We keep hearing from growers and trial-plot teams who want to treat or survey small patches without taking a tractor in. I'd like us to build a folding, battery-powered agricultural hexacopter in the 850 mm class that carries a 2 kg payload, usually a small spray tank slung between its legs. The tank gets designed around your craft, but leave at least 240 mm clear under the belly. They also want a spot up front for a small camera or sensor, up to 200 g out of the 2 kg, and it changes from job to job.

It travels in a van, standing on its own feet, in a bay 950 x 600 mm and 550 mm high. One person should fold it by hand, without tools. Aim for 4.9 kg ready to fly without payload and 17 minutes of hover in that state, at about 620 W. Our chargers are for 22.2 V packs. Fully loaded I want at least 1.6 times its weight in lift. It has to know its position and heading while standing still, next to steel posts and wires where a compass is useless. Dust and some spray drift get everywhere. Landings will be rough, so assume it comes down fully loaded on one side at three times its weight. The crew must be able to stop the motors by radio, and also on the craft without reaching above the blades.

We'd make about 40 a year. Keep parts and bought items under €3,000 each and total tooling under €1,500. Processes and suppliers are up to you.

# The design

**What the field and the van ask for**

1. **Load cases.** I budget 5.9 kg empty, because the parts and leads add up to that, well above the 4.9 kg aim. Loaded, that is 7.9 kg or 77 N.
   - Flight: 23 N from one rotor at full power.
   - Landing: 3 x 77 N on one skid, so 115 N on each of its two legs.
   - Van: the folded craft must stand on its own skids.

**Six rotors on an 850 circle**

2. **Propellers.** With the small upward tilt of the arms, neighbouring shafts are about 423 mm apart at blade height. A 400 mm propeller leaves about 23 mm between discs; a 17 inch one (432 mm) would overlap.

3. **Motors.** Bought 4114 outrunners at 320 rpm/V drive the propellers directly. Their bearings have rubber seals, as plain shields leave a gap that dust and drift get through. Full thrust takes 0.51 N m at 6,000 rpm, which is the motor's peak. Loaded hover needs 77 / 6 = 12.8 N each, so about 0.51 x 12.8 / 23 = 0.28 N m against 0.34 N m rated. Total lift is 6 x 23 = 138 N, or 1.8 times the loaded weight.

**Folding down between the legs**

4. **Direction of fold.** Suppose the arms swing sideways, all the same way round, through 90 degrees. The outermost motors then stand 319 mm to either side, and the craft measures 2 x (319 + 24) = 686 mm across and a little more in length, over the 600 mm bay. Folding down uses the height that the legs already give.

5. **Folding blades.** The side arms pivot 374 mm above the floor and their motors sit 324 mm out. A rigid 400 mm propeller laid along such an arm would reach 524 mm, well into the floor, and laid across the arm it would hit the legs. Each blade therefore turns on its own pivot and is stowed pointing back to the hub. The motor plate then clears the floor by about 12 mm, and the motor leads by about 5 mm.

6. **Pivot radii.** The hub is 180 x 232 mm, long enough for flight controller and companion computer in one row. Each pivot stands 11 mm outside the plate edge: 101 mm from the centre at the sides and 135 mm at the corners. This costs two tube lengths.

**A hinge that thrust holds shut**

7. **Thrust path.** Thrust makes 23 N x 324 mm = 7.5 N m at the pivot. A latch pin could carry it, but any play would grow in flight. Instead the arm's root clamp lands on two pads of the fork, centred 15.5 mm above the pivot. That gives 480 N on 2 x 3 x 9 mm, or 9 MPa.

8. **Latch.** A sprung steel bar, 15 mm above the pivot, carries only the arm's weight: about 1 N m, so 67 N, or 200 N in a 3 g landing. Its spread notch has an 8 degree flank, which takes up wear. The bar rubs on both the flank and the fork's slot, so it holds itself if friction exceeds tan 4° = 0.07. Pushing the bar down 5 mm frees the arm; a second notch holds it folded. The spring gives about 5 to 9 N.

9. **Arm tube.** Carbon tube, 20 mm outside and 18 inside, has a section modulus of 270 mm³. At the outer root clamp it sees 23 x 290 / 270 = 25 MPa. A spring pin at each end sets the motor's roll and radius.

**Two plates, and what they are made of**

10. **Hub.** At a corner arm, one 2 mm plate would take 23 N x 290 mm = 6.7 N m in bending over a 33 mm wide seat, about 300 MPa. Two plates, 34 mm apart between mid-planes, take it as about 200 N of push and pull. The forks are the spacers.

11. **Plate material.** Carbon laminate would save about 0.2 kg: two hub plates of 39,000 mm² x 2 mm, before holes, weigh 0.24 kg in carbon and 0.44 kg in 7075. The price aim decides for 7075 sheet, laser cut like the hinge cheeks, motor plates, battery plate and leg doublers. The lightly loaded tray, damper plate and lower mount plates are phenolic laminate.

**Legs, belly and tank**

12. **Legs.** Four 16 x 14 mm carbon struts lean out 19.5 degrees to skids 380 mm apart. In the one-skid landing a leg sees 115 N x 111 mm = 12.8 N m at its socket mouth, or 77 MPa. A 4 mm doubler carries the moment from each socket to the nearest fork, so the 2 mm plate isn't left to take it alone.

13. **Under the hub.** Two 10 mm rails carry the battery plate, and a tray at the front for the changing instrument. The pack hangs in straps, with 269 mm below it. Clamps on the legs carry the tank.

**Position and heading without a compass**

14. **Two satellite antennas.** Heading comes from the line between them, and its error falls as they move apart. At the hub's ends they would be about 205 mm apart. On masts on the side arms they are about 300 mm apart and start some 180 mm above the blades. The price is that the masts point sideways when folded. The printed feet are sized for 25 N at the antenna, so the masts are no handles.

**Power, leads and stopping**

15. **Supply.** A 10 Ah, 22.2 V pack feeds a distribution board through an XT90 plug, which is the isolator. Peak current is 6 x 17.6 + 10 + 1 = 117 A, under the plug's 120 A peak; the flight controller holds that limit. Pack and arms are unfused, since a trip would be a fall. The payload outlet has a 10 A fuse.

16. **Leads.** Each arm's power and pulse leads leave through a grommet in the bottom plate and hang in a loop, so folding only slackens them.

17. **Stopping.** A switch under the hub, almost 70 mm below the lowest sweep of the blades, and a radio channel each take the pulses off all six speed controllers. To reach the switch, though, an arm passes under running blades. The skids are no better a place, as the rear discs reach some 320 mm past their ends. It must move to a springy rod that ends well outside the discs and swings in beside a skid for the van, with a guard against stalks and landings.

**Making 40 a year without moulds**

- Laser cut 7075: hub, motor and battery plates, doublers, cheeks. The cheeks' pivot bores and latch tracks are finished by reaming and milling.
- Routed laminate: tray, damper plate, mount plates.
- Milled: forks in 7075; tube clamps, leg sockets and rail hangers in 6061.
- Turned 42CrMo4: pivot studs and latch bars, nickel plated.
- Printed PETG: cover and its block, tees, payload clamps, mast feet and saddles, antenna cups, receiver foot, collars. The lying tube bores in the tees and mast feet get a flat roof so that they print without support.
- Other made parts: masts sawn from 6061 tube, latch springs coiled from stainless wire, skid sleeves and battery pad cut from foam, and the distribution board.
- Bought: carbon tubes cut to length, motors, balanced propellers, electronics, grommets, screws.

**Assembly and service**

1. Build each arm aside: fork, studs, spring, latch bar, one cheek, clamps, tube, second cheek, motor. Tighten the root clamps with the arm latched and on its pads. Seal the ends of the speed controller's sleeve round its leads with neutral silicone before it is tied on.
2. Build the skids with their legs, and the rails with hangers and tray. Brush a waterproof coating on the three bare boards: the soldered distribution board, the computer and the satellite receiver. Mask their sockets and the computer's heat sink.
3. Fit doublers, sockets and the pre-soldered board to the bottom plate, then arms and rails. Plug in the leads.
4. Close the hub with the equipped top plate. The cover slides 6 mm under four studs and is locked by one screw.
5. Pinch in the legs; fit battery plate, masts and propellers. Strap the pack where the craft balances.

**Check against the brief**

- 850 mm class: met, 2 x 425 mm measured along the arms.
- 2 kg payload at 1.6 times lift: met at full power, 1.8, which takes the motors' peak torque and 22.5 V. An emptying pack gives less, and 1.6 needs about 22.5 V x √(123 N / 138 N) = 21 V under load. That the pack holds this to the end of a flight isn't shown: the voltage at which it must land has to be worked out, then tested.
- 200 g instrument: met; the tray sees about 6 MPa at 3 g, and phenolic laminate bears some 100 MPa in bending.
- Belly clearance 240 mm: met, 269 mm.
- Folded 950 x 600 x 550 mm: met, about 820 x 504 x 478 mm with masts on. The side motors' leads then hang only about 5 mm above the van's floor.
- Folding without tools: met. The latch is stiff until the other hand takes the arm's weight, and the blades must be stowed first.
- 4.9 kg: missed, about 5.9 kg estimated. Carbon plates would recover only part of it. A question to the buyer: will about 6.2 kg and 700 W do, with the larger pack of the next line?
- 17 minutes at 620 W: missed, about 16 minutes. 222 Wh x 0.8 / 620 W = 17 minutes, but the extra mass works against it: 6 x 17.6 A x 22.5 V x (58 N / 138 N)^1.5 = 650 W. A 12 Ah pack, about 0.3 kg heavier, gives 266 Wh x 0.8 / 700 W = 18 minutes; lift stays at 1.7 times the loaded weight. Both pass narrowly, so they must be tested with that pack, and its height checked against the belly clearance.
- 22.2 V packs: met.
- Position and heading at standstill: to be tested, beside steel posts and wires.
- Dust and spray drift: missed. The motors' bearings and the speed controllers' sleeves are sealed and the bare boards coated, but the hub is open at its sides and through its slotted plates, and the satellite receiver stands on top with its sockets exposed. Screens must close the hub and cover the receiver, yet leave room for the leads and for the hinge cheeks, which swing in between the plates; their shape and fixing have to be worked out. The hub's heat, and the whole craft in dust and drift, then have to be tested.
- One-skid landing: to be tested, above all the printed tees and payload clamps; the doubler is estimated at 110 MPa.
- Stopping: met by radio, missed on the craft. The switch is below the blades, but not safe to reach while they turn. The rod's length, joint, spring and guard have to be worked out.
- €3,000 and €1,500: not costed; both have to be added up from suppliers' prices. Laser-cut sheet, printed parts, stock tube and the absence of moulds serve both.

**Open to spray, and a switch too far in**

The model that follows doesn't have the switch on its rod, the screens or the larger pack yet. The switch and the screens hold up its release, since they can cost fingers or drop the craft; the pack doesn't.

design.py (build123d, millimetres) builds the pieces and their assembly, and ends with product, the parts list, where each made piece names the folder of its shop programs. Its other words: bodies: what moves as one, the first standing still; joins: how the copies of a body hold; joints: a tree, each at 0 in the pose drawn; stops: copies that meet at the end of a range; springs: their two ends; cables: drawn only; order: each copy with the way it comes from, and how far; show: about six seconds of the product at work; carries: the load of its use; yearly: how many are made in a year; spec: the ratings, loads, sizes and flows of such a product; drives: what moves each axis; tools: tool points with their payload; balances: it walks, flies, swims or balances. Part 1 of 3:

FILE: design.py
"""Folding 850 mm hexacopter with twin satellite antenna masts."""

import math
from collections import defaultdict

from build123d import *


MOTOR_CIRCLE = 850
PLATE_T = 2
M3, M3_CLEAR, M3_CLOSE = 3, 3.4, 3.2
TAP_HOLE = 8  # depth of the blind M3 holes
INSERT_D, INSERT_L = 4, 4  # M3 heat-set insert
LEAD_IN, EDGE = 0.4, 0.3  # chamfers at the mouths of bores, and at the ends of tubes and pins

# Landing gear
SKID_D, SKID_L, TUBE_WALL = 10, 500, 1
SLEEVE_D, SLEEVE_BORE, SLEEVE_L, SLEEVE_YS = 19, 9.6, 102, (-142, 0, 176)
FLUTE_D, FLUTE_DEPTH, FLUTES, SLEEVE_END = 3, 1, 5, 2  # the hollows between the sleeve's ribs, and the radius at its ends
CAP_D, CAP_L, CAP_END = 12.5, 17, 2
SKID_X, SKID_Z = 190, SLEEVE_D / 2
LEG_D, LEG_L, LEG_Y, LEG_LEAN = 16, 347, 70, 19.5
TEE_L, TEE_D, TEE_FLOOR, TEE_H, TEE_WEB, TEE_SLIT, TEE_SCREW = 37, 15, 9, 32, 10, 1, (13, 11)
COLLAR_D = 21  # outside of the tee's and the socket's collars
PRINT_PLAY = 0.2
SOCKET_W, SOCKET_HEAD, SOCKET_FLOOR, SOCKET_L = 24, 12, 13.5, 38
SOCKET_BORE = LEG_D + 0.2  # takes tube that is 0.1 over size
SOCKET_SCREWS = ((8, 0), (0, 7), (-8, 0), (0, -7))
SOCKET_LUG, SOCKET_SLIT, SOCKET_PINCH = (15.5, 13), (4, 20), (12, 6)  # lug reach, width; slit width, depth; screw
DOUBLER_T, DOUBLER_RIM = 4, 4.3  # a plate over each socket takes the leg's moment to the nearest hinge fork
GRIP_D, GRIP_L, GRIP_AT = 22, 26, 182  # payload clamps, along the leg
GRIP_LUG, GRIP_SCREW, GRIP_TAB, GRIP_EYE = (18, 10), 14, (28, 7, 11), 21  # lug reach, width; screws; tab reach, width, height; its eye
LEG_SPAN = TEE_FLOOR + LEG_L + SOCKET_FLOOR
LEG_TOP_X = SKID_X - LEG_SPAN * math.sin(math.radians(LEG_LEAN))

# Hub
HUB_GAP, HUB_HALF, HUB_FLAT, HUB_SEAT = 32, (90, 116), 40, 16.5
UNDER = SKID_Z + LEG_SPAN * math.cos(math.radians(LEG_LEAN)) + DOUBLER_T  # underside of the bottom plate
FLOOR = UNDER + PLATE_T
CEILING = FLOOR + HUB_GAP
DECK = CEILING + PLATE_T
PIVOT_R = (101, 135, 135, 101, 135, 135)  # the side arms fold nearer the centre
SLOT_XS, SLOT_WS, SLOT_Y, SLOT_L = (59, 67, 75), (3, 3, 6), 30, 24
VENT_X, VENT_YS, VENT = 40, (53, 60, 67), (24, 2)
ROUND_AT, ROUND_D, EYE_Y, EYE_D = (68, 60), 14, 49, 4
WIRE_Y, WIRE_GROMMET, LOOM_GROMMET = 60, (20, 15, 25, 2), (12, 8, 16, 2)  # a grommet's hole, bore, flange and its thickness
SIDE_LOOM, CORNER_LOOM, DATA_HOLE = (69, -25), (58, 45), (46, -28)  # where leads pass the bottom plate
RELIEF, RELIEF_WEB, RELIEF_SLOT = Location((78, -50), -40), 5.6, (4, 2.4, 0.6)  # where the payload leads are tied down
TIE_X, TIE_YS = -SLOT_XS[2], (-49, -20)

# Arm hinge, about its pivot
DIHEDRAL, FOLD = 2, 90
PIVOT_H, TUBE_UP = 10, 6  # pivot above the bottom plate, tube above the pivot
FORK_BACK, FORK_W, FORK_NOSE, FORK_CHANNEL, FORK_EARS, FORK_FLOOR = 42, 27, 7.5, 15, 21, 2
FORK_HEEL, FORK_RELIEF, PLATE_EDGE = 13.5, (9, 5, 3.5), 11  # the relief's reach, floor and corner
CHANNEL_END, STOP_ZS = (6, 6), (11, 20)  # where the channel ends, and its corner; the pads on the ears that take the thrust
FORK_WINDOW_AT, FORK_WINDOW = (-26.5, 9.5), (16, 17, 5.5)  # lightening window
FORK_TOP_SCREWS = ((-15, 10.5), (-15, -10.5), (-38, 10.5), (-38, -10.5))
FORK_BOTTOM_SCREWS = ((-18, 10.5), (-18, -10.5), (-38, 0))
PIN_D, PIN_PLAY = 5, 0.05  # bore and clearance of the pivot studs and the latch bar
STUD_D, STUD_TIGHT, STUD_SHANK, STUD_SEAT, STUD_FLANGE, STUD_FLOAT = 6, 0.02, 9, 10, (8, 0.3), 0.2  # pressed into the fork
LATCH_R, LATCH_PUSH, LATCH_SPARE, LATCH_FLAT = 15, 5, 0.4, (2, 6)  # sprung bar that locks the arm spread and folded
BARREL_D, BARREL_FLOAT = 7, 0.2  # the bar's bright middle, whose shoulders run between the ears
WEDGE, WEDGE_SPARE, WEDGE_CLEAR, TRACK_CORNER = 8, 1.5, 0.3, 2.2  # the spread notch locks itself and takes up play and wear
GUIDE_D, GUIDE_L, GUIDE_HOLE, GUIDE_SEAT = 2.5, 22, 2.6, 2.48  # a dowel, pressed flush into the bar, keeps it level
SPRING_D, SPRING_WIRE, SPRING_COILS, SPRING_FREE, SPRING_POCKET = 4.4, 0.5, 11, 18.5, 5  # it stands at the pivot's height
SPRING_L = LATCH_R - LATCH_FLAT[0]
CHEEK_T, CHEEK_END, CHEEK_TAIL, CHEEK_WINDOW = 2, 35, 20, (12, 19)
CLAMP_L, CLAMP_H, CLAMP_T, CLAMP_GAP, CLAMP_SCREW = 32, 14, 6, 0.6, 13
ROOT_CLAMPS = (12, 31)
KEY_D, KEY_L, KEY_HOLE = 2, 6, 2.1  # a spring pin at each end of an arm tube sets the motor's roll and radius

# Arms and motor mounts
ARM_D = 20
MOTOR_U = tuple(MOTOR_CIRCLE / 2 - r for r in PIVOT_R)
MOUNT_CLAMP, MOUNT_HALF, MOUNT_WAIST, MOUNT_TONGUE = 26, (31, 17), (13, 22), 39
TUBE_START = ROOT_CLAMPS[0] - CLAMP_T / 2
ARM_L = tuple(u + MOUNT_CLAMP + CLAMP_T / 2 - TUBE_START for u in MOTOR_U)
MOTOR_SEAT = CLAMP_H + PLATE_T
LEAD_SLOT = (33.5, 6.2, 13)  # where the phase leads, and their MR30 plug, pass the motor plate
ESC_U, ESC, ESC_NECK = (137, 96, 96, 137, 96, 96), (54, 35, 11), (80, 27, 8)
TIE_W, TIE_T, TIE_HEAD = 3.6, 1.2, (6.4, 6.2, 4.6)
SMALL_TIE = (2.5, 1, (5, 4.7, 3.6))  # width, thickness, head

# Motor 4114: foot four M3 on PCD 25, propeller seat two M3 at 12 centres round a 4 pilot
MOTOR_D, MOTOR_BASE, MOTOR_RING, MOTOR_RIM, MOTOR_H = 48, 7.5, (8, 22.5), 28, 31
MOTOR_PCD, PROP_SCREW, SHAFT_D, SEAT_D = 25, 6, 4, 20
STATOR_D, STATOR_Z, STATOR_TEETH, MAGNETS, STEM_D = 41, (8.5, 22.5), 24, 22, 13
BEARING, BEARING_ZS = (9, 4), (2, 20)  # 684 ball bearings, rubber sealed

# Propeller
BLADE_AT, BAR_W, BAR_T, BAR_BORE, POST_AT, POST_D = 24, 14, 4, SHAFT_D + 0.03, 13.5, 5
STRAP_T, STRAP_END, STRAP_W, STRAP_SCALLOP = 2.5, 13, 9, 6.2
ROOT_D, ROOT_T, ROOT_NECK = 13, 4, 9
PIVOT_D, PIVOT_BORE, PIVOT_PLAY, WASHER = 5, 3.1, 0.05, (12, 5.1, 0.8)  # a blade's sleeve, and the nylon washers that clamp its root
STACK_H = ROOT_T + 2 * WASHER[2]
POST_H, BLADE_NOSE = STACK_H - 0.1, 0.4  # the posts only stop the blades
BLADE_SWING = 180 - math.degrees(math.asin((ROOT_D + POST_D) / 2 / (BLADE_AT - POST_AT)))  # its neck meets the post
# span, leading edge, trailing edge, height of the leading edge, pitch angle, thickness, edge land
BLADE_ROWS = ((6, 6, -6, 0, 0, 3.6, 2.8), (15, 6.6, -7.5, 0.7, 6, 3.6, 1.8), (29, 7.2, -14.5, 2.3, 16, 3.6, 1),
              (45, 7.5, -23, 2.8, 20, 3.4, 0.8), (62, 7.5, -26, 2.8, 19, 3.2, 0.8), (85, 7.3, -22.5, 2.6, 16, 2.9, 0.8),
              (110, 7, -16.5, 2.3, 13, 2.5, 0.8), (135, 6.6, -12.5, 2, 11, 2.2, 0.8), (155, 6.2, -10.5, 1.8, 10, 1.9, 0.8),
              (165, 6, -10, 1.6, 9, 1.8, 0.8))
WINGLET_ROWS = (BLADE_ROWS[-1], (171, 0, -10.5, -2, 9, 1.6, 0.8), (176, -7, -11, -7, 9, 1.3, 0.8))
ROTOR_POSE = ((105, -8, -15), (137, 13, -20), (63, -53, -27), (104, 14, 0), (3, -10, -10), (-9, 3, 4))

# Rails, tray and battery
RAIL_D, RAIL_X, RAIL_DROP, RAIL_FRONT, RAIL_L = 10, 34, 13, -232, 360
HANGER_W, HANGER_T, HANGER_BORE, HANGER_SCREW = 21, 6, 13, 7
GROMMET_D, GROMMET_LIP, GROMMET_BORE = 15, 2, 9.5
HUB_HANGER_Y, RAIL_COLLAR = 107, (16, 6)  # a collar on each side of the rear hangers keeps the rails from sliding
TRAY, TRAY_Y, TRAY_HANGERS = (90, 100), -171, (-45, 32)
TRAY_SLOT_W, TRAY_RAYS = 3, ((0, 9, 26), (22.5, 15, 40), (49, 9, 47), (70, 17, 45), (90, 8, 43))  # angle, from, to
SHELF, SHELF_Y, SHELF_HANGER, STRAP_Y = (90, 132), 10, 58, 32  # battery plate
BATTERY, PAD, WEBBING = (64, 172, 58), (60, 94, 5), (20, 1.5)
INLET_Y, INLET, INLET_SCREW = -106, (21, 11), 15  # XT90 panel socket
INLET_FLANGE, BALANCE_PLUG = 3, (20, 5.7, 8)  # JST XH, seven poles
SENSOR, SENSOR_AT = (18, 26, 15), (8, -65)  # Hall sensor in the battery's plus lead

# Masts: no handles, their printed feet bear about 25 N at the antenna
MAST_U, MAST_D, MAST_L = 60, 10, 203
FOOT, FOOT_SCREW, FOOT_BOSS, FOOT_SEAT, FOOT_RIB = (42, 33, 5), 17, (16, 23), 3, (3, 16)
SADDLE = (34, 12.5, 7)  # half of a mast's clamp
CUP_NECK, CUP_D, CUP_STEP, CUP_H, CUP_SOCKET, CUP_SEAT, CUP_EYE = 24.5, 30.5, 15, 52, 14, 36.4, (9, 25.5)
CUP_FLOOR, CUP_RECESS, SMA_HOLE, SMA_FLATS = (33, 34.6), 14, 6.6, 8  # seat of the SMA bulkhead jack
CUP_SCREW, NYLON_TIP = (-120, 7, 8), (1.5, 0.75, 0.8)  # angle, height and length of the set screw that holds a cup on its mast; its tip
ANTENNA_D, ANTENNA_TOP, ANTENNA_L, ANTENNA_SKIRT, ANTENNA_SEAM = 27.5, 25.5, 59, 16.5, 28
MAST_COLLAR = (18.5, 9, 2)
CUP_TURNS = {0: 185, 3: 60}

# Cover and electronics
COVER, COVER_WALL, COVER_ROOF, COVER_R = (60, 232, 80), 1.5, 2, 3
COVER_RELIEF, COVER_NOTCH = (47, 7), (44, 13)
COVER_PORT, COVER_GATE = (-32, 24, 13), (2, 4.5, 14)  # place, height and width of the gaps for the service and receiver leads
COVER_STUD_X, COVER_STUD_YS, COVER_SLIDE = 24, (-65, 57), 6  # the cover slides forward under the heads of four studs
COVER_STUD, COVER_BOSS = (4, 6, 7, 3, 7), (6, 2, 6, 11)  # shoulder and head, across and high, thread; a boss's reach inward, fore, aft, up
COVER_BLOCK, BLOCK_SCREW = (22, 9, 10), 7  # one screw from the rear locks it
SWITCH_AT, SWITCH_HOLE = (-72, 24), 12.2  # under the hub, well below the rotors
DAMPED, DAMPER_AT, DAMPER_HOLE, DAMPER_H = (48, 104), (17, 46), 6, 9
PILOT = (44, 78, 14)  # flight controller
COMPUTER, COMPUTER_Y, COMPUTER_HOLE, COMPUTER_POST = 42, 91, 17, 15
GNSS, GNSS_AT, GNSS_HOLE, GNSS_FOOT = (30, 56), (68, 47), (11, 23), (3, 12)
BOARD_T, BOARD_D, BOARD_POST = 1.6, 84, 6  # distribution board
BOARD_HOLES = ((33, 5), (0, 35), (-33, 5), (0, -13))
OUTLET_ANGLES, OUTLET_R, OUTLET = (-17, 38, 142, 197, 231, -51), 28, (13, 10.4, 5.4)  # XT30 sockets, one for each arm
BATTERY_PADS, PAYLOAD_PADS, PILOT_PLUG = ((6.5, -31), (-6.5, -31)), ((14, -3), (14, -10)), (0, 24)
BATTERY_HOLE, PAYLOAD_HOLE, OUTLET_HOLE = 4.4, 1.7, 1.9  # plated holes of the heavy leads
BOARD_TOP = FLOOR + BOARD_POST + BOARD_T
RECEIVER, RADIO, RADIO_AT = (34, 26, 10), (30, 24, 9), (-43, 36)  # radios under the top plate
WHIP_AT, WHIP_LEAN, WHIP_L = (-80, 41), 24, 178
STUB_X, STUB_Y, STUB_LEAN, STUB_SPLAY, STUB_L = 12, 109, 45, 30, 70  # the control receiver's two aerials, clear of the metal hub
LEG_TIES = (240, 270, 295)

BOTTOM = (Align.CENTER, Align.CENTER, Align.MIN)
TOP = (Align.CENTER, Align.CENTER, Align.MAX)
SIDES = (1, -1)
ARMS = range(6)


def polar(r, angle):
    return r * math.cos(math.radians(angle)), r * math.sin(math.radians(angle))


def corners(x, y):
    return [(x, y), (-x, y), (-x, -y), (x, -y)]


def on_hub(k, u, v):
    """A place on the hub plates, given along and across arm k from its pivot."""
    (x, y), (dx, dy) = polar(PIVOT_R[k] + u, 60 * k), polar(v, 60 * k + 90)
    return x + dx, y + dy


def turned(*outline):
    """A solid of revolution about z from its (radius, height) outline."""
    with BuildPart() as solid:
        with BuildSketch(Plane.XZ):
            Polygon(*outline, align=None)
        revolve(axis=Axis.Z)
    return solid.part


def tube(d, length, wall):
    with BuildPart() as piece:
        with BuildSketch():
            Circle(d / 2)
            Circle(d / 2 - wall, mode=Mode.SUBTRACT)
        extrude(amount=length)
    return piece.part


def cut_tube(d, length):
    with BuildPart() as piece:
        add(tube(d, length, TUBE_WALL))
        chamfer(piece.edges().filter_by(GeomType.CIRCLE), EDGE)
    return piece.part


# ---------------------------------------------------------------- plates

FORK_TOP_HOLES = [on_hub(k, *at) for k in ARMS for at in FORK_TOP_SCREWS]
FORK_BOTTOM_HOLES = [on_hub(k, *at) for k in ARMS for at in FORK_BOTTOM_SCREWS]
SOCKET_HOLES = [(x + dx, y + dy) for x, y in corners(LEG_TOP_X, LEG_Y) for dx, dy in SOCKET_SCREWS]
GNSS_HOLES = [(GNSS_AT[0] + x, GNSS_AT[1] + y) for x, y in corners(*GNSS_HOLE)]
COMPUTER_HOLES = [(x, COMPUTER_Y + y) for x, y in corners(COMPUTER_HOLE, COMPUTER_HOLE)]
COVER_HOLES = [(s * COVER_STUD_X, y) for y in COVER_STUD_YS for s in SIDES]
BLOCK_Y = COVER[1] / 2 - COVER_WALL - COVER_BLOCK[1] / 2
BLOCK_HOLES = [(s * BLOCK_SCREW, BLOCK_Y) for s in SIDES]
LOOM_HOLES = [SIDE_LOOM, *corners(*CORNER_LOOM)[:2], (-SIDE_LOOM[0], SIDE_LOOM[1]), *corners(*CORNER_LOOM)[2:]]
STUB_HOLES = [(s * STUB_X, STUB_Y) for s in SIDES]
INLET_HOLES = [(s * INLET_SCREW, INLET_Y) for s in SIDES]


def hanger_holes(*ys):
    return [(s * RAIL_X + t * HANGER_SCREW, y) for y in ys for s in SIDES for t in SIDES]


def hub_outline():
    outer, inner = on_hub(1, -PLATE_EDGE, -HUB_SEAT), on_hub(1, -PLATE_EDGE, HUB_SEAT)
    with BuildSketch() as outline:
        with BuildLine():
            Polyline((0, HUB_HALF[1]), (0, 0), (HUB_HALF[0], 0), (HUB_HALF[0], HUB_FLAT))
            TangentArc((HUB_HALF[0], HUB_FLAT), outer, tangent=(0, 1))
            Polyline(outer, inner, (0, HUB_HALF[1]))
        make_face()
        mirror(about=Plane.YZ)
        mirror(about=Plane.XZ)
        fillet([v for v in outline.vertices() if abs(v.Y) > HUB_FLAT + 1 and abs(v.X) > 1], 6)
    return outline.sketch


def make_top_plate():
    with BuildPart() as plate:
        with BuildSketch():
            add(hub_outline())
            for k in ARMS:  # a window over each hinge fork
                with Locations(Location(on_hub(k, -27, 0), 60 * k)):
                    RectangleRounded(14, 13, 1.6, mode=Mode.SUBTRACT)
            for sx, sy in ((1, -1), (-1, -1), (-1, 1)):  # the satellite receiver stands on the fourth quarter
                for x, w in zip(SLOT_XS, SLOT_WS):
                    with Locations((sx * x, sy * SLOT_Y)):
                        RectangleRounded(w, SLOT_L, 1.2, mode=Mode.SUBTRACT)
                with Locations((sx * ROUND_AT[0], sy * ROUND_AT[1])):
                    Circle(ROUND_D / 2, mode=Mode.SUBTRACT)
                with Locations((sx * SLOT_XS[0], sy * EYE_Y)):
                    Circle(EYE_D / 2, mode=Mode.SUBTRACT)
                with Locations((sx * SLOT_XS[0], sy * 71)):
                    SlotOverall(6, 2.4, rotation=-sx * sy * 40, mode=Mode.SUBTRACT)
                with Locations((sx * SLOT_XS[2], -sy * TIE_YS[0])):
                    SlotOverall(7, 2.4, mode=Mode.SUBTRACT)
                with Locations((sx * 80, sy * 73)):
                    SlotOverall(6, 2.4, rotation=-sx * sy * 70, mode=Mode.SUBTRACT)
            with Locations(*[at for y in VENT_YS for at in corners(VENT_X + 2, y)]):
                SlotOverall(VENT[0] - 4, VENT[1] + 0.4, mode=Mode.SUBTRACT)
            with Locations(*corners(VENT_X - 2, SLOT_Y + 4)):
                SlotOverall(14, 3, mode=Mode.SUBTRACT)
            with Locations(*corners(VENT_X + 4, SLOT_Y + 4)):
                Circle(EYE_D / 2 + 0.3, mode=Mode.SUBTRACT)
            with Locations((VENT_X, 0), (-VENT_X, 0)):
                RectangleRounded(18, 20, 2, mode=Mode.SUBTRACT)
            with Locations((0, WIRE_Y), (0, -WIRE_Y)):
                Circle(WIRE_GROMMET[0] / 2, mode=Mode.SUBTRACT)
        extrude(amount=PLATE_T)
        with Locations(*FORK_TOP_HOLES):
            Hole(M3_CLEAR / 2)
        with Locations(*GNSS_HOLES, *COMPUTER_HOLES, *COVER_HOLES, *BLOCK_HOLES):
            Hole(M3_CLOSE / 2)
        with Locations(*corners(*DAMPER_AT)):
            Hole(DAMPER_HOLE / 2)
    return plate.part


def make_bottom_plate():
    with BuildPart() as plate:
        with BuildSketch():
            add(hub_outline())
            with Locations((0, INLET_Y)):
                RectangleRounded(INLET[0] + 0.4, INLET[1] + 0.4, 1.2, mode=Mode.SUBTRACT)
            with Locations((15, -89), (-15, -89)):
                SlotOverall(22, 3.5, rotation=90, mode=Mode.SUBTRACT)
            with Locations((0, 88)):
                RectangleRounded(34, 30, 5, mode=Mode.SUBTRACT)
            with Locations(*LOOM_HOLES, DATA_HOLE):
                Circle(LOOM_GROMMET[0] / 2, mode=Mode.SUBTRACT)
            with Locations(*[RELIEF * Pos(0, s * (RELIEF_WEB + RELIEF_SLOT[1]) / 2) for s in SIDES]):
                RectangleRounded(*RELIEF_SLOT, mode=Mode.SUBTRACT)
        extrude(amount=PLATE_T)
        with Locations(*FORK_BOTTOM_HOLES, *SOCKET_HOLES, *BOARD_HOLES, *INLET_HOLES, *hanger_holes(HUB_HANGER_Y, -HUB_HANGER_Y)):
            Hole(M3_CLOSE / 2)
        with Locations(WHIP_AT, *STUB_HOLES):
            Hole(SMA_HOLE / 2)
        with Locations(SWITCH_AT):
            Hole(SWITCH_HOLE / 2)
    return plate.part


def make_leg_doubler():
    """As it lies under the right rear corner of the hub; the same plate, turned over or round, serves the others."""
    fork = [on_hub(1, *at) for at in FORK_BOTTOM_SCREWS]
    left, right, front, rear = LEG_TOP_X - SOCKET_LUG[0] - 1, LEG_TOP_X + SOCKET_W / 2 + 1, LEG_Y - SOCKET_W / 2, LEG_Y + SOCKET_W / 2
    rim = [(left + DOUBLER_RIM, front + DOUBLER_RIM), (right - DOUBLER_RIM, front + DOUBLER_RIM), (right - DOUBLER_RIM, rear - DOUBLER_RIM)]
    with BuildPart() as plate:
        with BuildSketch():
            Polygon(*rim, fork[1], fork[0], fork[2], align=None)
            offset(amount=DOUBLER_RIM)
        extrude(amount=DOUBLER_T)
        with Locations(*fork, *[(LEG_TOP_X + x, LEG_Y + y) for x, y in SOCKET_SCREWS]):
            Hole(M3_CLOSE / 2)
    return plate.part


def make_tray():
    with BuildPart() as tray:
        with BuildSketch():
            RectangleRounded(*TRAY, 4)
            for angle, start, end in TRAY_RAYS:
                for a in sorted({angle, 180 - angle, 180 + angle, (360 - angle) % 360}):
                    with Locations(polar((start + end) / 2, a)):
                        SlotOverall(end - start, TRAY_SLOT_W, rotation=a, mode=Mode.SUBTRACT)
            with Locations((36, 0), (-36, 0)):
                SlotOverall(10, TRAY_SLOT_W, mode=Mode.SUBTRACT)
        extrude(amount=PLATE_T)
        with Locations((0, 0), *hanger_holes(*TRAY_HANGERS)):
            Hole(M3_CLOSE / 2)
    return tray.part


def make_battery_plate():
    with BuildPart() as plate:
        with BuildSketch():
            RectangleRounded(*SHELF, 4)
            with Locations(*corners((BATTERY[0] + WEBBING[1]) / 2, STRAP_Y)):
                RectangleRounded(3, WEBBING[0] + 2, 1.2, mode=Mode.SUBTRACT)
            RectangleRounded(36, 26, 5, mode=Mode.SUBTRACT)
        extrude(amount=PLATE_T)
        with Locations(*hanger_holes(SHELF_HANGER, -SHELF_HANGER)):
            Hole(M3_CLOSE / 2)
    return plate.part


def make_damper_plate():
    with BuildPart() as plate:
        with BuildSketch():
            RectangleRounded(*DAMPED, 6)
        extrude(amount=PLATE_T)
        with Locations(*corners(*DAMPER_AT)):
            Hole(DAMPER_HOLE / 2)
    return plate.part


MOTOR_HOLES = [polar(MOTOR_PCD / 2, 45 + 90 * n) for n in range(4)]
MOUNT_HOLES = corners(MOUNT_CLAMP, CLAMP_SCREW)


def mount_outline(tongue):
    half = [(-MOUNT_HALF[0], MOUNT_HALF[1]), (-MOUNT_WAIST[0], MOUNT_WAIST[1]), MOUNT_WAIST, MOUNT_HALF] + [(MOUNT_TONGUE, 8)] * tongue
    with BuildSketch() as outline:
        Polygon(*[(x, -y) for x, y in half], *half[::-1], align=None)
        fillet([v for v in outline.vertices() if abs(v.Y) > MOUNT_HALF[1] + 1], 25)
        fillet([v for v in outline.vertices() if abs(v.X) > MOUNT_CLAMP], 4)
    return outline.sketch


def make_motor_plate():
    with BuildPart() as plate:
        with BuildSketch():
            add(mount_outline(True))
            Circle(5, mode=Mode.SUBTRACT)  # room for the shaft's clip
            with Locations((LEAD_SLOT[0], 0)):
                RectangleRounded(*LEAD_SLOT[1:], 1.6, mode=Mode.SUBTRACT)
        extrude(amount=PLATE_T)
        with Locations(*MOTOR_HOLES, *MOUNT_HOLES):
            Hole(M3_CLOSE / 2)
    return plate.part


def make_mount_plate():
    with BuildPart() as plate:
        with BuildSketch():
            add(mount_outline(False))
            with Locations((0, 18), (0, -18)):
                SlotOverall(26, 3, mode=Mode.SUBTRACT)
            with Locations(*corners(11, 10.5)):
                SlotOverall(9, 7, mode=Mode.SUBTRACT)
            with Locations((0, 11), (0, -11)):
                Circle(2.8, mode=Mode.SUBTRACT)
            SlotOverall(30, 8, mode=Mode.SUBTRACT)
        extrude(amount=PLATE_T)
        with Locations(*MOUNT_HOLES):
            Hole(M3_CLOSE / 2)
    return plate.part


# ---------------------------------------------------------------- hinge and arm


def fork_profile():
    """The fork from the side, about its pivot. The arm's root clamp swings round the nose, and lands flat on the pads above it."""
    top, bottom = HUB_GAP - PIVOT_H, -PIVOT_H
    low, high = [Vector(TUBE_START, z).rotate(Axis.Z, DIHEDRAL) for z in STOP_ZS]
    toe = polar(FORK_NOSE, math.degrees(math.atan2(low.Y, low.X) - math.acos(FORK_NOSE / low.length)))
    with BuildSketch() as profile:
        with BuildLine():
            Polyline((0, -FORK_NOSE), (-FORK_HEEL + 4.5, -FORK_NOSE))
            TangentArc((-FORK_HEEL + 4.5, -FORK_NOSE), (-FORK_HEEL, bottom), tangent=(-1, 0))
            Polyline((-FORK_HEEL, bottom), (-FORK_BACK, bottom), (-FORK_BACK, top), (FORK_NOSE - 1, top), high, low, toe)
            TangentArc((0, -FORK_NOSE), toe, tangent=(1, 0))
        make_face()
    return profile.sketch


def latch_slot():
    """In each ear; open at the top, with a flared mouth, so that the bar is lowered on to its spring."""
    top, bottom = HUB_GAP - PIVOT_H + 1.5, LATCH_R - LATCH_PUSH
    with BuildSketch() as slot:
        with Locations((0, (top + bottom) / 2)):
            SlotCenterToCenter(top - bottom, PIN_D, rotation=90)
        with Locations((0, top)):
            Circle(PIN_D / 2 + 1)
    return slot.sketch


def make_hinge_fork():
    top = HUB_GAP - PIVOT_H
    with BuildPart() as fork:
        with BuildSketch(Plane.XZ):
            add(fork_profile())
            add(latch_slot(), mode=Mode.SUBTRACT)
            with Locations(FORK_WINDOW_AT):
                RectangleRounded(*FORK_WINDOW, mode=Mode.SUBTRACT)
        extrude(amount=FORK_W / 2, both=True)
        with BuildSketch(Plane.XY.offset(-FORK_FLOOR)):
            with Locations((-CHANNEL_END[0], 0)):
                RectangleRounded(2 * FORK_BACK, FORK_CHANNEL, CHANNEL_END[1], align=(Align.MAX, Align.CENTER))
        extrude(amount=HUB_GAP, mode=Mode.SUBTRACT)
        with BuildSketch(Plane.XY.offset(FORK_RELIEF[1])):  # finger room between the ears
            with Locations((FORK_RELIEF[0], 0)):
                RectangleRounded(4 * FORK_RELIEF[0], FORK_EARS, FORK_RELIEF[2])
        extrude(amount=top, mode=Mode.SUBTRACT)
        for side in SIDES:  # seats of the pivot studs
            with Locations(Plane((0, side * FORK_W / 2, 0), z_dir=(0, side, 0))):
                CounterSinkHole(STUD_D / 2, STUD_D / 2 + EDGE, STUD_SEAT, 90)
        Cylinder(SPRING_POCKET / 2, top, align=BOTTOM, mode=Mode.SUBTRACT)
        CounterSinkHole(GUIDE_HOLE / 2, GUIDE_HOLE / 2 + EDGE, PIVOT_H, 118)
        with Locations(*[(u, v, top) for u, v in FORK_TOP_SCREWS]):
            Cylinder(M3 / 2, TAP_HOLE, align=TOP, mode=Mode.SUBTRACT)
        for u, v in FORK_BOTTOM_SCREWS:
            with Locations((u, v, -PIVOT_H)):
                Cylinder(M3 / 2, TAP_HOLE if v else PIVOT_H, align=BOTTOM, mode=Mode.SUBTRACT)
    return fork.part


CHEEK_HOLES = [(u, TUBE_UP + s * CLAMP_SCREW) for u in ROOT_CLAMPS for s in SIDES]


def latch_track():
    """The track of the latch bar in a cheek: an arc about the pivot, a plain notch for the folded arm and a wedge for the spread one."""
    inner, half, lean = LATCH_R - LATCH_PUSH, PIN_D / 2, math.radians(WEDGE)
    outer, end, front = inner + LATCH_SPARE + half, LATCH_R + WEDGE_SPARE + half, half + WEDGE_CLEAR
    flank = [((r - LATCH_R) * math.tan(lean) - (PIN_D - PIN_PLAY) / 2 / math.cos(lean), r) for r in (end, inner)]
    with BuildSketch() as track:
        Circle(outer)
        with Locations((front, -half)):
            Rectangle(end, end, align=(Align.MAX, Align.MIN), mode=Mode.INTERSECT)
        Polygon((front, inner), (front, end), *flank, align=None)
        with Locations((-inner, 0)):
            Rectangle(LATCH_PUSH + half, PIN_D, align=(Align.MAX, Align.CENTER))
        Circle(inner - half, mode=Mode.SUBTRACT)
        fillet([v for v in track.vertices() if abs(math.hypot(v.X, v.Y) - outer) > 0.01], TRACK_CORNER)
    return track.sketch.rotate(Axis.Z, -DIHEDRAL)


def make_hinge_cheek():
    top, bottom = TUBE_UP + CLAMP_L / 2, TUBE_UP - CLAMP_L / 2
    shoulder, heel = polar(CHEEK_TAIL, 118), polar(CHEEK_TAIL, 202)
    with BuildPart() as cheek:
        with BuildSketch() as profile:
            with BuildLine():
                Polyline(heel, (-6, bottom), (CHEEK_END, bottom), (CHEEK_END, top), (shoulder[0], top), shoulder)
                RadiusArc(shoulder, heel, -CHEEK_TAIL)
            make_face()
            fillet([v for v in profile.vertices() if v.Y > top - 0.1 or v.Y < heel[1] + 0.1], 2)
            with Locations((sum(ROOT_CLAMPS) / 2, TUBE_UP)):
                RectangleRounded(*CHEEK_WINDOW, 1.5, mode=Mode.SUBTRACT)
            add(latch_track(), mode=Mode.SUBTRACT)
        extrude(amount=CHEEK_T)
        Hole(PIN_D / 2)
        with Locations(*CHEEK_HOLES):
            Hole(M3_CLOSE / 2)
    return cheek.part


STUD_L = CLAMP_H + CHEEK_T + STUD_FLOAT - FORK_W / 2


def make_pivot_stud():
    """Its shank is pressed in up to the flange; the cheek turns on the journal, under a screw's head."""
    with BuildPart() as stud:
        Cylinder((STUD_D + STUD_TIGHT) / 2, STUD_SHANK, align=TOP)
        Cylinder((PIN_D - PIN_PLAY) / 2, STUD_L, align=BOTTOM)
        chamfer([stud.edges().sort_by(Axis.Z)[end] for end in (0, -1)], EDGE)
        Cylinder(STUD_FLANGE[0] / 2, STUD_FLANGE[1], align=BOTTOM)
        Hole(M3 / 2)
    return stud.part


LATCH_L, BARREL_L = 2 * (CLAMP_H + CHEEK_T), FORK_EARS - BARREL_FLOAT


def make_latch_bar():
    with BuildPart() as bar:
        Cylinder((PIN_D - PIN_PLAY) / 2, LATCH_L, rotation=(90, 0, 0))
        chamfer(bar.edges().filter_by(GeomType.CIRCLE), EDGE)
        Cylinder(BARREL_D / 2, BARREL_L, rotation=(90, 0, 0))
        chamfer([rim for rim in bar.edges().filter_by(GeomType.CIRCLE) if rim.radius > PIN_D / 2], EDGE)
        with Locations((0, 0, -LATCH_FLAT[0])):  # the spring's seat
            Box(2 * PIN_D, LATCH_FLAT[1], PIN_D, align=TOP, mode=Mode.SUBTRACT)
        Hole(GUIDE_SEAT / 2)
    return bar.part


def make_latch_spring():
    return tube(SPRING_D, SPRING_L, SPRING_WIRE)


def half_clamp(length, height, thick):
    """Two of these close on an arm tube, with a gap between them that the screws draw on."""
    with BuildPart() as clamp:
        with BuildSketch() as profile:
            with Locations((0, (height + CLAMP_GAP / 2) / 2)):
                Rectangle(length, height - CLAMP_GAP / 2)
            fillet(profile.vertices(), 0.5)
            Circle(ARM_D / 2, mode=Mode.SUBTRACT)
        extrude(amount=thick / 2, both=True)
        with Locations(Plane.XZ):
            with Locations((CLAMP_SCREW, 0), (-CLAMP_SCREW, 0)):
                Hole(M3_CLOSE / 2)
    return clamp.part


def make_tube_clamp():
    with BuildPart() as clamp:
        add(half_clamp(CLAMP_L, CLAMP_H, CLAMP_T))
        with Locations(Plane.XZ):
            Hole(KEY_D / 2)
    return clamp.part


def arm_tube(k):
    """Drilled in a jig for its two pins: at the side under a root clamp, and below under a motor clamp."""
    with BuildPart() as boom:
        add(cut_tube(ARM_D, ARM_L[k]))
        for u, outward in ((ROOT_CLAMPS[1], (1, 0, 0)), (MOTOR_U[k] - MOUNT_CLAMP, (0, -1, 0))):
            with Locations(Plane((0, 0, u - TUBE_START), z_dir=outward)):
                Cylinder(KEY_HOLE / 2, ARM_D, align=BOTTOM, mode=Mode.SUBTRACT)
    return boom.part


def make_long_arm_tube():
    return arm_tube(0)


def make_short_arm_tube():
    return arm_tube(1)


# ---------------------------------------------------------------- bought propeller


def bar_outline():
    with BuildSketch() as outline:
        SlotCenterToCenter(2 * BLADE_AT, BAR_W)
        Circle(SEAT_D / 2)
        fillet([v for v in outline.vertices() if 1 < abs(v.X) < SEAT_D / 2 and abs(v.Y) > 1], 4)
    return outline.sketch


def make_propeller_bar():
    with BuildPart() as bar:
        extrude(bar_outline(), amount=BAR_T)
        with Locations((POST_AT, 0, BAR_T), (-POST_AT, 0, BAR_T)):
            Cylinder(POST_D / 2, POST_H, align=BOTTOM)
        Hole(BAR_BORE / 2)
        with Locations((0, PROP_SCREW), (0, -PROP_SCREW)):
            Hole(M3_CLOSE / 2)
        with Locations((BLADE_AT, 0), (-BLADE_AT, 0)):
            Hole(M3 / 2)
    return bar.part


def make_propeller_strap():
    with BuildPart() as strap:
        with BuildSketch() as outline:
            Rectangle(2 * BLADE_AT, STRAP_W)
            with Locations((BLADE_AT, 0), (-BLADE_AT, 0)):
                Circle(STRAP_END / 2)
            fillet([v for v in outline.vertices() if abs(abs(v.Y) - STRAP_W / 2) < 0.01], 6)
        extrude(amount=STRAP_T)
        with Locations((BLADE_AT, 0), (-BLADE_AT, 0)):
            Hole(M3_CLOSE / 2)
        with Locations((0, PROP_SCREW), (0, -PROP_SCREW)):  # the hub's two screws pass here
            Hole(STRAP_SCALLOP / 2)
    return strap.part


def make_blade_sleeve():
    with BuildPart() as sleeve:
        Cylinder(PIVOT_D / 2, STACK_H, align=BOTTOM)
        chamfer(sleeve.edges().filter_by(GeomType.CIRCLE), EDGE)
        Hole(PIVOT_BORE / 2)
    return sleeve.part


def blade_line(row, hand, side):
    """Points across a section from its leading edge: on the upper face (1), the lower (-1) or midway (0)."""
    span, lead, trail, height, pitch, thick, land = row
    chord, points = lead - trail, []
    for t in (0, 0.06, 0.18, 0.35, 0.55, 0.78, 1):
        belly = math.sin(math.pi * t ** 0.62) if 0 < t < 1 else 0
        camber = 0.004 * pitch * chord * 2.4 * t * (1 - t)
        z = height - t * chord * math.tan(math.radians(pitch)) + camber + side * (land + (thick - land) * belly) / 2
        points.append((span, hand * (lead - t * chord), z))
    return points


def blade_section(row, hand):
    upper, lower = blade_line(row, hand, 1), blade_line(row, hand, -1)
    with BuildLine() as section:
        Spline(*upper)
        Line(upper[-1], lower[-1])
        Spline(*lower[::-1])
        ThreePointArc(lower[0], Vector(blade_line(row, hand, 0)[0]) + (0, hand * BLADE_NOSE, 0), upper[0])
    return Face(section.wire())


def blade(hand):
    with BuildPart() as piece:
        loft([blade_section(row, hand) for row in BLADE_ROWS])
        loft([blade_section(row, hand) for row in WINGLET_ROWS], ruled=True)
        with BuildSketch():
            Circle(ROOT_D / 2)
            Rectangle(ROOT_NECK, ROOT_D, align=(Align.MIN, Align.CENTER))
        extrude(amount=ROOT_T / 2, both=True)
        Hole((PIVOT_D + PIVOT_PLAY) / 2)
    return piece.part


def make_left_blade():
    """For the rotors that turn counter-clockwise from above."""
    return blade(1)


def make_right_blade():
    return blade(-1)


# ---------------------------------------------------------------- landing gear and rails


def socket_collar():
    with BuildSketch() as collar:
        Circle(COLLAR_D / 2)
        with Locations((-SOCKET_LUG[0] / 2, 0)):
            RectangleRounded(SOCKET_LUG[0], SOCKET_LUG[1], 1.5)
        fillet([v for v in collar.vertices() if abs(abs(v.Y) - SOCKET_LUG[1] / 2) < 0.01 and abs(math.hypot(v.X, v.Y) - COLLAR_D / 2) < 0.01], 3.2)
    return collar.sketch


def socket_head():
    with BuildSketch() as head:
        with Locations((SOCKET_W / 2, 0)):
            RectangleRounded(SOCKET_W / 2 + SOCKET_LUG[0], SOCKET_W, 5, align=(Align.MAX, Align.CENTER))
    return head.sketch


SOCKET_FACE = Plane(Rot(0, LEG_LEAN, 0))


def make_leg_socket():
    """Along the leg; its slanted face lies on the doubler under the bottom plate."""
    with BuildPart() as socket:
        with BuildSketch(Plane.XY.offset(-SOCKET_HEAD)):
            add(socket_head())
        extrude(amount=2 * SOCKET_HEAD)
        split(bisect_by=SOCKET_FACE, keep=Keep.BOTTOM)
        with BuildSketch(Plane.XY.offset(-SOCKET_L)):
            add(socket_collar())
        extrude(amount=SOCKET_L - SOCKET_HEAD)
        with Locations((0, 0, -SOCKET_L)):
            Cylinder(SOCKET_BORE / 2, SOCKET_L - SOCKET_FLOOR, align=BOTTOM, mode=Mode.SUBTRACT)
            Cone(SOCKET_BORE / 2 + LEAD_IN, SOCKET_BORE / 2, LEAD_IN, align=BOTTOM, mode=Mode.SUBTRACT)
            Box(SOCKET_W, *SOCKET_SLIT, align=(Align.MAX, Align.CENTER, Align.MIN), mode=Mode.SUBTRACT)
        with Locations(Plane((-SOCKET_PINCH[0], 0, SOCKET_PINCH[1] - SOCKET_L), z_dir=(0, 1, 0))):
            Cylinder(M3_CLOSE / 2, SOCKET_W, align=BOTTOM, mode=Mode.SUBTRACT)
            Cylinder(M3 / 2, SOCKET_W, align=TOP, mode=Mode.SUBTRACT)
        with Locations(SOCKET_FACE):
            with Locations(*[(x, y, -TAP_HOLE) for x, y in SOCKET_SCREWS]):
                Cylinder(M3 / 2, TAP_HOLE, align=BOTTOM, mode=Mode.SUBTRACT)
                Cone(0, 1.25, 0.75, align=TOP, mode=Mode.SUBTRACT)  # the drill's point
    return socket.part


def make_leg_strut():
    return cut_tube(LEG_D, LEG_L)


def make_skid():
    return cut_tube(SKID_D, SKID_L)


def make_rail():
    return cut_tube(RAIL_D, RAIL_L)


FLUTE_ZS = [n * SLEEVE_L / (FLUTES + 1) for n in range(1, FLUTES + 1)]


def make_skid_sleeve():
    with BuildPart() as sleeve:
        Cylinder(SLEEVE_D / 2, SLEEVE_L, align=BOTTOM)
        fillet(sleeve.edges().filter_by(GeomType.CIRCLE), SLEEVE_END)
        Hole(SLEEVE_BORE / 2)
        with Locations(*[(0, 0, z) for z in FLUTE_ZS]):
            Torus((SLEEVE_D + FLUTE_D) / 2 - FLUTE_DEPTH, FLUTE_D / 2, mode=Mode.SUBTRACT)
    return sleeve.part


def flat_roof(d, angle):
    """What a lying bore needs on its upper side to print without support."""
    shoulder, rise = polar(d / 2, 45)[0], 1.7
    with BuildSketch() as roof:
        Polygon((shoulder, -shoulder), (shoulder + rise, rise - shoulder), (shoulder + rise, shoulder - rise), (shoulder, shoulder), align=None, rotation=angle)
    return roof.sketch


def make_skid_tee():
    socket, drain = (LEG_D + PRINT_PLAY) / 2, 4.5
    with BuildPart() as tee:
        Cylinder(TEE_D / 2, TEE_L, rotation=(90, 0, 0))
        with Locations((0, 0, TEE_FLOOR)):
            Cylinder(COLLAR_D / 2, TEE_H - TEE_FLOOR, align=BOTTOM)
            Cone(TEE_D / 2 - 0.5, COLLAR_D / 2, TEE_FLOOR, align=TOP)
        with BuildSketch(Plane.YZ):
            Polygon((-TEE_L / 2, 0), (TEE_L / 2, 0), (TEE_L / 2, 12), (8, TEE_H - 3), (-8, TEE_H - 3), (-TEE_L / 2, 12), align=None)
        extrude(amount=TEE_WEB / 2, both=True)
        Cylinder((SKID_D + PRINT_PLAY) / 2, 2 * TEE_L, rotation=(90, 0, 0), mode=Mode.SUBTRACT)
        with BuildSketch(Plane.XZ):  # the tee prints upside down
            add(flat_roof(SKID_D + PRINT_PLAY, -90))
        extrude(amount=TEE_L, both=True, mode=Mode.SUBTRACT)
        with Locations((0, 0, TEE_FLOOR + EDGE + PRINT_PLAY / 2)):  # the leg stands in a conical seat
            Cylinder(socket, TEE_H, align=BOTTOM, mode=Mode.SUBTRACT)
            Cone(drain, socket, socket - drain, align=TOP, mode=Mode.SUBTRACT)
            Cylinder(drain, TEE_FLOOR, align=TOP, mode=Mode.SUBTRACT)
        with Locations((0, 0, TEE_H)):
            Cone(LEG_D / 2, LEG_D / 2 + 0.6, 0.6, align=TOP, mode=Mode.SUBTRACT)
        Box(TEE_SLIT, 2 * TEE_L, TEE_H, align=BOTTOM, mode=Mode.SUBTRACT)  # one slit pinches both tubes
        with Locations(*[Plane((0, s * TEE_SCREW[0], TEE_SCREW[1]), z_dir=(1, 0, 0)) for s in SIDES]):
            Cylinder(M3_CLEAR / 2, TEE_D, align=BOTTOM, mode=Mode.SUBTRACT)
            Cylinder(INSERT_D / 2, TEE_D, align=TOP, mode=Mode.SUBTRACT)
    return tee.part


GRIP_SCREW_ZS = (GRIP_L / 4, 3 * GRIP_L / 4)


def make_payload_clamp():
    """A slit collar on the leg, with an inward tab that a spray tank bolts to. The tab is central, as the left legs take it upside down."""
    bore = (LEG_D + PRINT_PLAY) / 2
    with BuildPart() as clamp:
        with BuildSketch():
            Circle(GRIP_D / 2)
            RectangleRounded(GRIP_LUG[1], GRIP_LUG[0], 1, align=(Align.CENTER, Align.MAX))
        extrude(amount=GRIP_L)
        with BuildSketch(Plane.XY.offset(GRIP_L / 2)):
            RectangleRounded(*GRIP_TAB[:2], 1, align=(Align.MAX, Align.CENTER))
        extrude(amount=GRIP_TAB[2] / 2, both=True)
        Hole(bore)
        Cone(bore + LEAD_IN, bore, LEAD_IN, align=BOTTOM, mode=Mode.SUBTRACT)
        with Locations((0, 0, GRIP_L)):
            Cone(bore, bore + LEAD_IN, LEAD_IN, align=TOP, mode=Mode.SUBTRACT)
        Box(TEE_SLIT, GRIP_D, GRIP_L, align=(Align.CENTER, Align.MAX, Align.MIN), mode=Mode.SUBTRACT)
        for z in GRIP_SCREW_ZS:
            with Locations(Plane((0, -GRIP_SCREW, z), z_dir=(1, 0, 0))):
                Cylinder(M3_CLEAR / 2, GRIP_D, align=BOTTOM, mode=Mode.SUBTRACT)
                Cylinder(INSERT_D / 2, GRIP_D, align=TOP, mode=Mode.SUBTRACT)
        with Locations(Plane((-GRIP_EYE, 0, GRIP_L / 2), z_dir=(0, 1, 0))):
            Hole(4.5 / 2)
    return clamp.part


def hanger_outline():
    with BuildSketch() as outline:
        Circle(HANGER_W / 2)
        Rectangle(HANGER_W, RAIL_DROP, align=(Align.CENTER, Align.MIN))
    return outline.sketch


def make_rail_hanger():
    with BuildPart() as hanger:
        extrude(hanger_outline(), amount=HANGER_T / 2, both=True)
        with Locations((0, 0, HANGER_T / 2)):
            CounterSinkHole(HANGER_BORE / 2, HANGER_BORE / 2 + LEAD_IN, counter_sink_angle=90)
        with Locations(*[Plane((s * HANGER_SCREW, RAIL_DROP, 0), z_dir=(0, 1, 0)) for s in SIDES]):
            Cylinder(M3 / 2, TAP_HOLE, align=TOP, mode=Mode.SUBTRACT)
    return hanger.part


def make_rail_collar():
    (d, h), bore = RAIL_COLLAR, (RAIL_D + PRINT_PLAY) / 2
    return turned((bore + LEAD_IN, 0), (d / 2, 0), (d / 2, h), (bore + LEAD_IN, h), (bore, h - LEAD_IN), (bore, LEAD_IN))


# ---------------------------------------------------------------- masts, cover and board

FOOT_HOLES = corners(FOOT_SCREW, CLAMP_SCREW)


def make_mast_foot():
    with BuildPart() as foot:
        with BuildSketch():
            RectangleRounded(*FOOT[:2], 3)
        extrude(amount=FOOT[2])
        Cylinder(FOOT_BOSS[0] / 2, FOOT_BOSS[1], align=BOTTOM)
        with BuildSketch(Plane.XZ):
            Polygon((1 - FOOT[0] / 2, FOOT[2]), (FOOT[0] / 2 - 1, FOOT[2]), (FOOT_BOSS[0] / 2 - 1, FOOT_RIB[1]), (1 - FOOT_BOSS[0] / 2, FOOT_RIB[1]), align=None)
        extrude(amount=FOOT_RIB[0] / 2, both=True)
        with Locations((0, 0, FOOT_BOSS[1])):
            CounterSinkHole((MAST_D + PRINT_PLAY) / 2, MAST_D / 2 + 0.6, FOOT_BOSS[1] - FOOT_SEAT, 90)
        with BuildSketch(Plane.XY.offset(FOOT_SEAT)):  # the foot prints on end
            add(flat_roof(MAST_D + PRINT_PLAY, 0))
        extrude(amount=FOOT_BOSS[1], mode=Mode.SUBTRACT)
        Hole(MAST_D / 2 - TUBE_WALL)  # the coaxial lead leaves between the foot and the arm
        with Locations(*FOOT_HOLES):
            Hole(M3_CLEAR / 2)
    return foot.part


def make_mast_saddle():
    return half_clamp(*SADDLE)


def make_mast():
    return cut_tube(MAST_D, MAST_L)


def make_mast_collar():
    (d, h, lip), boss, bore = MAST_COLLAR, (FOOT_BOSS[0] + PRINT_PLAY) / 2, (MAST_D + PRINT_PLAY) / 2
    return turned((boss, lip - h), (d / 2, lip - h), (d / 2, lip - 0.6), (d / 2 - 0.6, lip), (bore, lip), (bore, 0), (boss, 0))


CUP_SCREW_FACE = Rot(0, 0, CUP_SCREW[0]) * Pos(0, 0, CUP_SCREW[1]) * Rot(0, 90, 0)


def make_antenna_cup():
    socket, seat, bore, slot = (MAST_D + PRINT_PLAY) / 2, (ANTENNA_D + PRINT_PLAY) / 2, MAST_D / 2 - TUBE_WALL, SMA_HOLE + 0.1
    with BuildPart() as cup:
        with BuildSketch(Plane.XZ):
            Polygon((socket + 0.5, 0), (CUP_NECK / 2, 0), (CUP_NECK / 2, CUP_STEP), (CUP_D / 2, CUP_STEP + 3), (CUP_D / 2, CUP_H),
                    (seat + 0.3, CUP_H), (seat, CUP_H - 0.6), (seat, CUP_SEAT), (CUP_RECESS / 2, CUP_SEAT), (CUP_RECESS / 2, CUP_FLOOR[1]),
                    (SMA_HOLE / 2, CUP_FLOOR[1]), (SMA_HOLE / 2, CUP_FLOOR[0] - 2), (10, CUP_FLOOR[0] - 9), (10, CUP_STEP + 4), (bore, CUP_STEP + 4),
                    (bore, CUP_SOCKET - EDGE + TUBE_WALL), (socket, CUP_SOCKET - EDGE - PRINT_PLAY / 2), (socket, 0.5), align=None)
        revolve(axis=Axis.Z)
        # The jack slides up a hexagon, which keeps it from turning; two shallow steps bridge its roof
        for window, rise in (((CUP_D, CUP_D), 0), ((CUP_D, slot), 0.2), ((slot, slot), 0.4)):
            with BuildSketch():
                RegularPolygon((SMA_FLATS + PRINT_PLAY) / 2, 6, major_radius=False)
                Rectangle(*window, mode=Mode.INTERSECT)
            extrude(amount=CUP_FLOOR[0] + rise, mode=Mode.SUBTRACT)
        with Locations(Plane((0, 0, CUP_EYE[1]), z_dir=(1, 0, 0))):
            Cylinder(CUP_EYE[0] / 2, CUP_D, align=BOTTOM, mode=Mode.SUBTRACT)
        with Locations(CUP_SCREW_FACE):
            Cylinder(M3_CLEAR / 2, CUP_D, align=BOTTOM, mode=Mode.SUBTRACT)
            with Locations((0, 0, CUP_NECK / 2)):
                Cylinder(INSERT_D / 2, 2 * (INSERT_L + 1), mode=Mode.SUBTRACT)
    return cup.part

def make_cover():
    (w, l, h), (reach, fore, aft, boss_h), (neck_d, neck_h, head_d, head_h, _) = COVER, COVER_BOSS, COVER_STUD
    with BuildPart() as cover:
        with BuildSketch():
            RectangleRounded(w, l, COVER_R)
        extrude(amount=h)
        chamfer(cover.edges().group_by(Axis.Z)[-1], 0.8)
        with BuildSketch():
            RectangleRounded(w - 2 * COVER_WALL, l - 2 * COVER_WALL, COVER_R - COVER_WALL)
        extrude(amount=h - COVER_ROOF, mode=Mode.SUBTRACT)
        for side in SIDES:  # bosses that slope back into the wall
            inner, wall = side * (COVER_STUD_X - reach), side * (w / 2 - 1)
            with BuildSketch(*[Plane.XZ.offset(fore - y) for y in COVER_STUD_YS]):
                Polygon(*[(inner, 0), (wall, 0), (wall, boss_h + abs(wall - inner)), (inner, boss_h)][::side], align=None)
            extrude(amount=-fore - aft)
        for d, rise, taper in ((neck_d, -neck_h - 1, 0), (head_d, head_h + EDGE, 0), (head_d, (neck_d - head_d) / 2, 45)):  # T-slots, open to the front
            with BuildSketch(Plane.XY.offset(neck_h + EDGE - PRINT_PLAY)):
                with Locations(*[(x, y + LEAD_IN - COVER_SLIDE / 2) for x, y in COVER_HOLES]):
                    SlotCenterToCenter(COVER_SLIDE, d + 2 * EDGE, rotation=90)
            extrude(amount=rise, taper=taper, mode=Mode.SUBTRACT)
        with Locations((0, -l / 2, 0)):  # the service lead is coiled under the front end
            Box(2 * w, 2 * COVER_RELIEF[0], COVER_RELIEF[1], align=BOTTOM, mode=Mode.SUBTRACT)
            Box(COVER_NOTCH[0], 10, COVER_NOTCH[1], align=BOTTOM, mode=Mode.SUBTRACT)
        for side, (y, height, width) in zip(SIDES, (COVER_PORT, COVER_GATE)):  # open below, so that the cover lifts off the leads
            with BuildSketch(Plane.YZ):
                with Locations((y - COVER_SLIDE / 2, 0)):
                    RectangleRounded(width, 2 * height, 3)
            extrude(amount=side * w, mode=Mode.SUBTRACT)
        with Locations(Plane((0, l / 2, COVER_BLOCK[2] / 2), z_dir=(0, 1, 0))):
            Cylinder(M3_CLEAR / 2, 10, mode=Mode.SUBTRACT)
        with Locations(*[Plane((x, l / 2, 40), z_dir=(0, 1, 0)) for x in (-20, -14, 14, 20)]):  # vents
            Cylinder(M3_CLOSE / 2, 10, mode=Mode.SUBTRACT)
    return cover.part


def make_cover_block():
    with BuildPart() as piece:
        with BuildSketch():
            RectangleRounded(*COVER_BLOCK[:2], 1.5)
        extrude(amount=COVER_BLOCK[2])
        with Locations((BLOCK_SCREW, 0), (-BLOCK_SCREW, 0), Plane((0, COVER_BLOCK[1] / 2, COVER_BLOCK[2] / 2), z_dir=(0, -1, 0))):
            Cylinder(INSERT_D / 2, INSERT_L + 2, align=BOTTOM, mode=Mode.SUBTRACT)
    return piece.part


def make_receiver_foot():
    with BuildPart() as foot:
        with BuildSketch():
            RectangleRounded(GNSS[0] + 2, GNSS[1] + 2, 2)
            RectangleRounded(GNSS[0] - 16, GNSS[1] - 20, 3, mode=Mode.SUBTRACT)
        extrude(amount=GNSS_FOOT[0])
        with Locations(*corners(*GNSS_HOLE)):
            Cylinder(3.5, GNSS_FOOT[1], align=BOTTOM)
            Hole(M3_CLEAR / 2)
    return foot.part


def outlet_pins(angle):
    """Minus and plus of an XT30PW socket, 5 apart."""
    (x, y), (dx, dy) = polar(OUTLET_R - 1, angle), polar(2.5, angle + 90)
    return (x + dx, y + dy), (x - dx, y - dy)


def make_power_board():
    with BuildPart() as board:
        Cylinder(BOARD_D / 2, BOARD_T, align=BOTTOM)
        for places, d in ((BOARD_HOLES, M3_CLOSE), (BATTERY_PADS, BATTERY_HOLE), (PAYLOAD_PADS, PAYLOAD_HOLE),
                          ([pin for angle in OUTLET_ANGLES for pin in outlet_pins(angle)], OUTLET_HOLE)):
            with Locations(*places):
                Hole(d / 2)
    return board.part


# ---------------------------------------------------------------- bought motor


def finned(r, low, high):
    """The outside of the motor's base and cap, upward, with two cooling grooves."""
    step = (high - low) / 3
    return [(r, low), *[p for n in (1, 2) for z in [low + n * step] for p in ((r, z - 0.4), (r - 0.8, z - 0.4), (r - 0.8, z + 0.4), (r, z + 0.4))], (r, high)]


def make_motor_base():
    r, seat, (low, high) = MOTOR_D / 2, BEARING[0] / 2, BEARING_ZS
    with BuildPart() as base:
        add(turned((seat, 0), *finned(r, 0, MOTOR_BASE), (r - 2, MOTOR_BASE), (r - 2, 5), (STEM_D / 2 + 1, 5), (STEM_D / 2 + 1, STATOR_Z[0]),
                   (STEM_D / 2, STATOR_Z[0]), (STEM_D / 2, high + BEARING[1]), (seat, high + BEARING[1]), (seat, high), (seat - 0.8, high),
                   (seat - 0.8, low + BEARING[1]), (seat, low + BEARING[1])))
        with Locations((r, 0, 0)):
            Box(10, 12, MOTOR_BASE, align=BOTTOM, mode=Mode.SUBTRACT)
        with Locations(*MOTOR_HOLES):
            Hole(M3 / 2)
    return base.part


def make_motor_boot():
    start, end = MOTOR_D / 2 - 5, LEAD_SLOT[0] + 3
    with BuildPart() as boot:
        with BuildSketch(Plane.XZ) as side:
            Polygon((start, 0), (end, 0), (end, MOTOR_BASE - 0.5), (start, MOTOR_BASE - 0.5), align=None)
            fillet(side.vertices().group_by(Axis.X)[-1].sort_by(Axis.Y)[-1], 6)
        extrude(amount=6, both=True)
    return boot.part


def make_motor_stator():
    with BuildPart() as stator:
        with BuildSketch(Plane.XY.offset(STATOR_Z[0])):
            Circle(12)
            with PolarLocations(15.5, STATOR_TEETH):
                Rectangle(8, 1.4)
            with PolarLocations(STATOR_D / 2 - 0.6, STATOR_TEETH):
                Rectangle(1, 3.8)
            Circle(STEM_D / 2, mode=Mode.SUBTRACT)
        extrude(amount=STATOR_Z[1] - STATOR_Z[0])
    return stator.part


def make_motor_winding():
    with BuildPart() as winding:
        with BuildSketch(Plane.XY.offset(STATOR_Z[0] - 2)):
            with PolarLocations(16, STATOR_TEETH):
                Rectangle(6, 3.2)
        extrude(amount=STATOR_Z[1] - STATOR_Z[0] + 4)
        add(turned((11, STATOR_Z[0] - 2), (14, STATOR_Z[0] - 2), (14, STATOR_Z[0] - 0.5), (11, STATOR_Z[0] - 0.5)))  # links between the coils
        add(make_motor_stator(), mode=Mode.SUBTRACT)
    return winding.part


def make_motor_ring():
    return turned((MOTOR_D / 2 - 1.5, MOTOR_RING[0]), (MOTOR_D / 2 - 0.2, MOTOR_RING[0]), (MOTOR_D / 2 - 0.2, MOTOR_RING[1]), (MOTOR_D / 2 - 1.5, MOTOR_RING[1]))


def make_motor_magnets():
    with BuildPart() as magnets:
        with BuildSketch(Plane.XY.offset(STATOR_Z[0])):
            Circle(MOTOR_D / 2 - 1.5)
            Circle(STATOR_D / 2 + 0.3, mode=Mode.SUBTRACT)
            with PolarLocations(STATOR_D / 2 + 0.6, MAGNETS):
                Rectangle(2, 1.2, mode=Mode.SUBTRACT)
        extrude(amount=STATOR_Z[1] - STATOR_Z[0])
    return magnets.part


def make_motor_cap():
    r, hub = MOTOR_D / 2, BEARING_ZS[1] + BEARING[1] + 0.1
    with BuildPart() as cap:
        add(turned((SHAFT_D / 2, hub), (2.8, hub), (2.8, hub + 1), (9, hub + 1), (11, MOTOR_RIM - 0.5), (r - 2, MOTOR_RIM - 1.5), (r - 2, MOTOR_RING[1]),
                   *finned(r, MOTOR_RING[1], MOTOR_RIM - 0.4), (r - 0.6, MOTOR_RIM), (SEAT_D / 2 + 1, MOTOR_H - 1.5), (SEAT_D / 2, MOTOR_H), (SHAFT_D / 2, MOTOR_H)))
        with Locations((0, PROP_SCREW), (0, -PROP_SCREW)):
            Hole(M3 / 2)
        with Locations((0, 0, MOTOR_H)):
            with PolarLocations(17, 2, 40):  # balancing drillings
                Cylinder(1.5, 3, align=TOP, mode=Mode.SUBTRACT)
    return cap.part


def make_motor_shaft():
    r, clip, top = SHAFT_D / 2, BEARING_ZS[0] - 0.1, MOTOR_H + 3.5
    return turned((0, 0.3), (r, 0.3), (r, clip - 0.6), (3.2, clip - 0.6), (3.2, clip), (r, clip), (r, top - LEAD_IN), (r - LEAD_IN, top), (0, top))


def make_motor_bearing():
    bore, r, h = SHAFT_D / 2 + 0.02, BEARING[0] / 2, BEARING[1]
    return turned((bore, 0), (2.8, 0), (2.8, 0.3), (3.8, 0.3), (3.8, 0), (r, 0), (r, h), (3.8, h), (3.8, h - 0.3), (2.8, h - 0.3), (2.8, h), (bore, h))
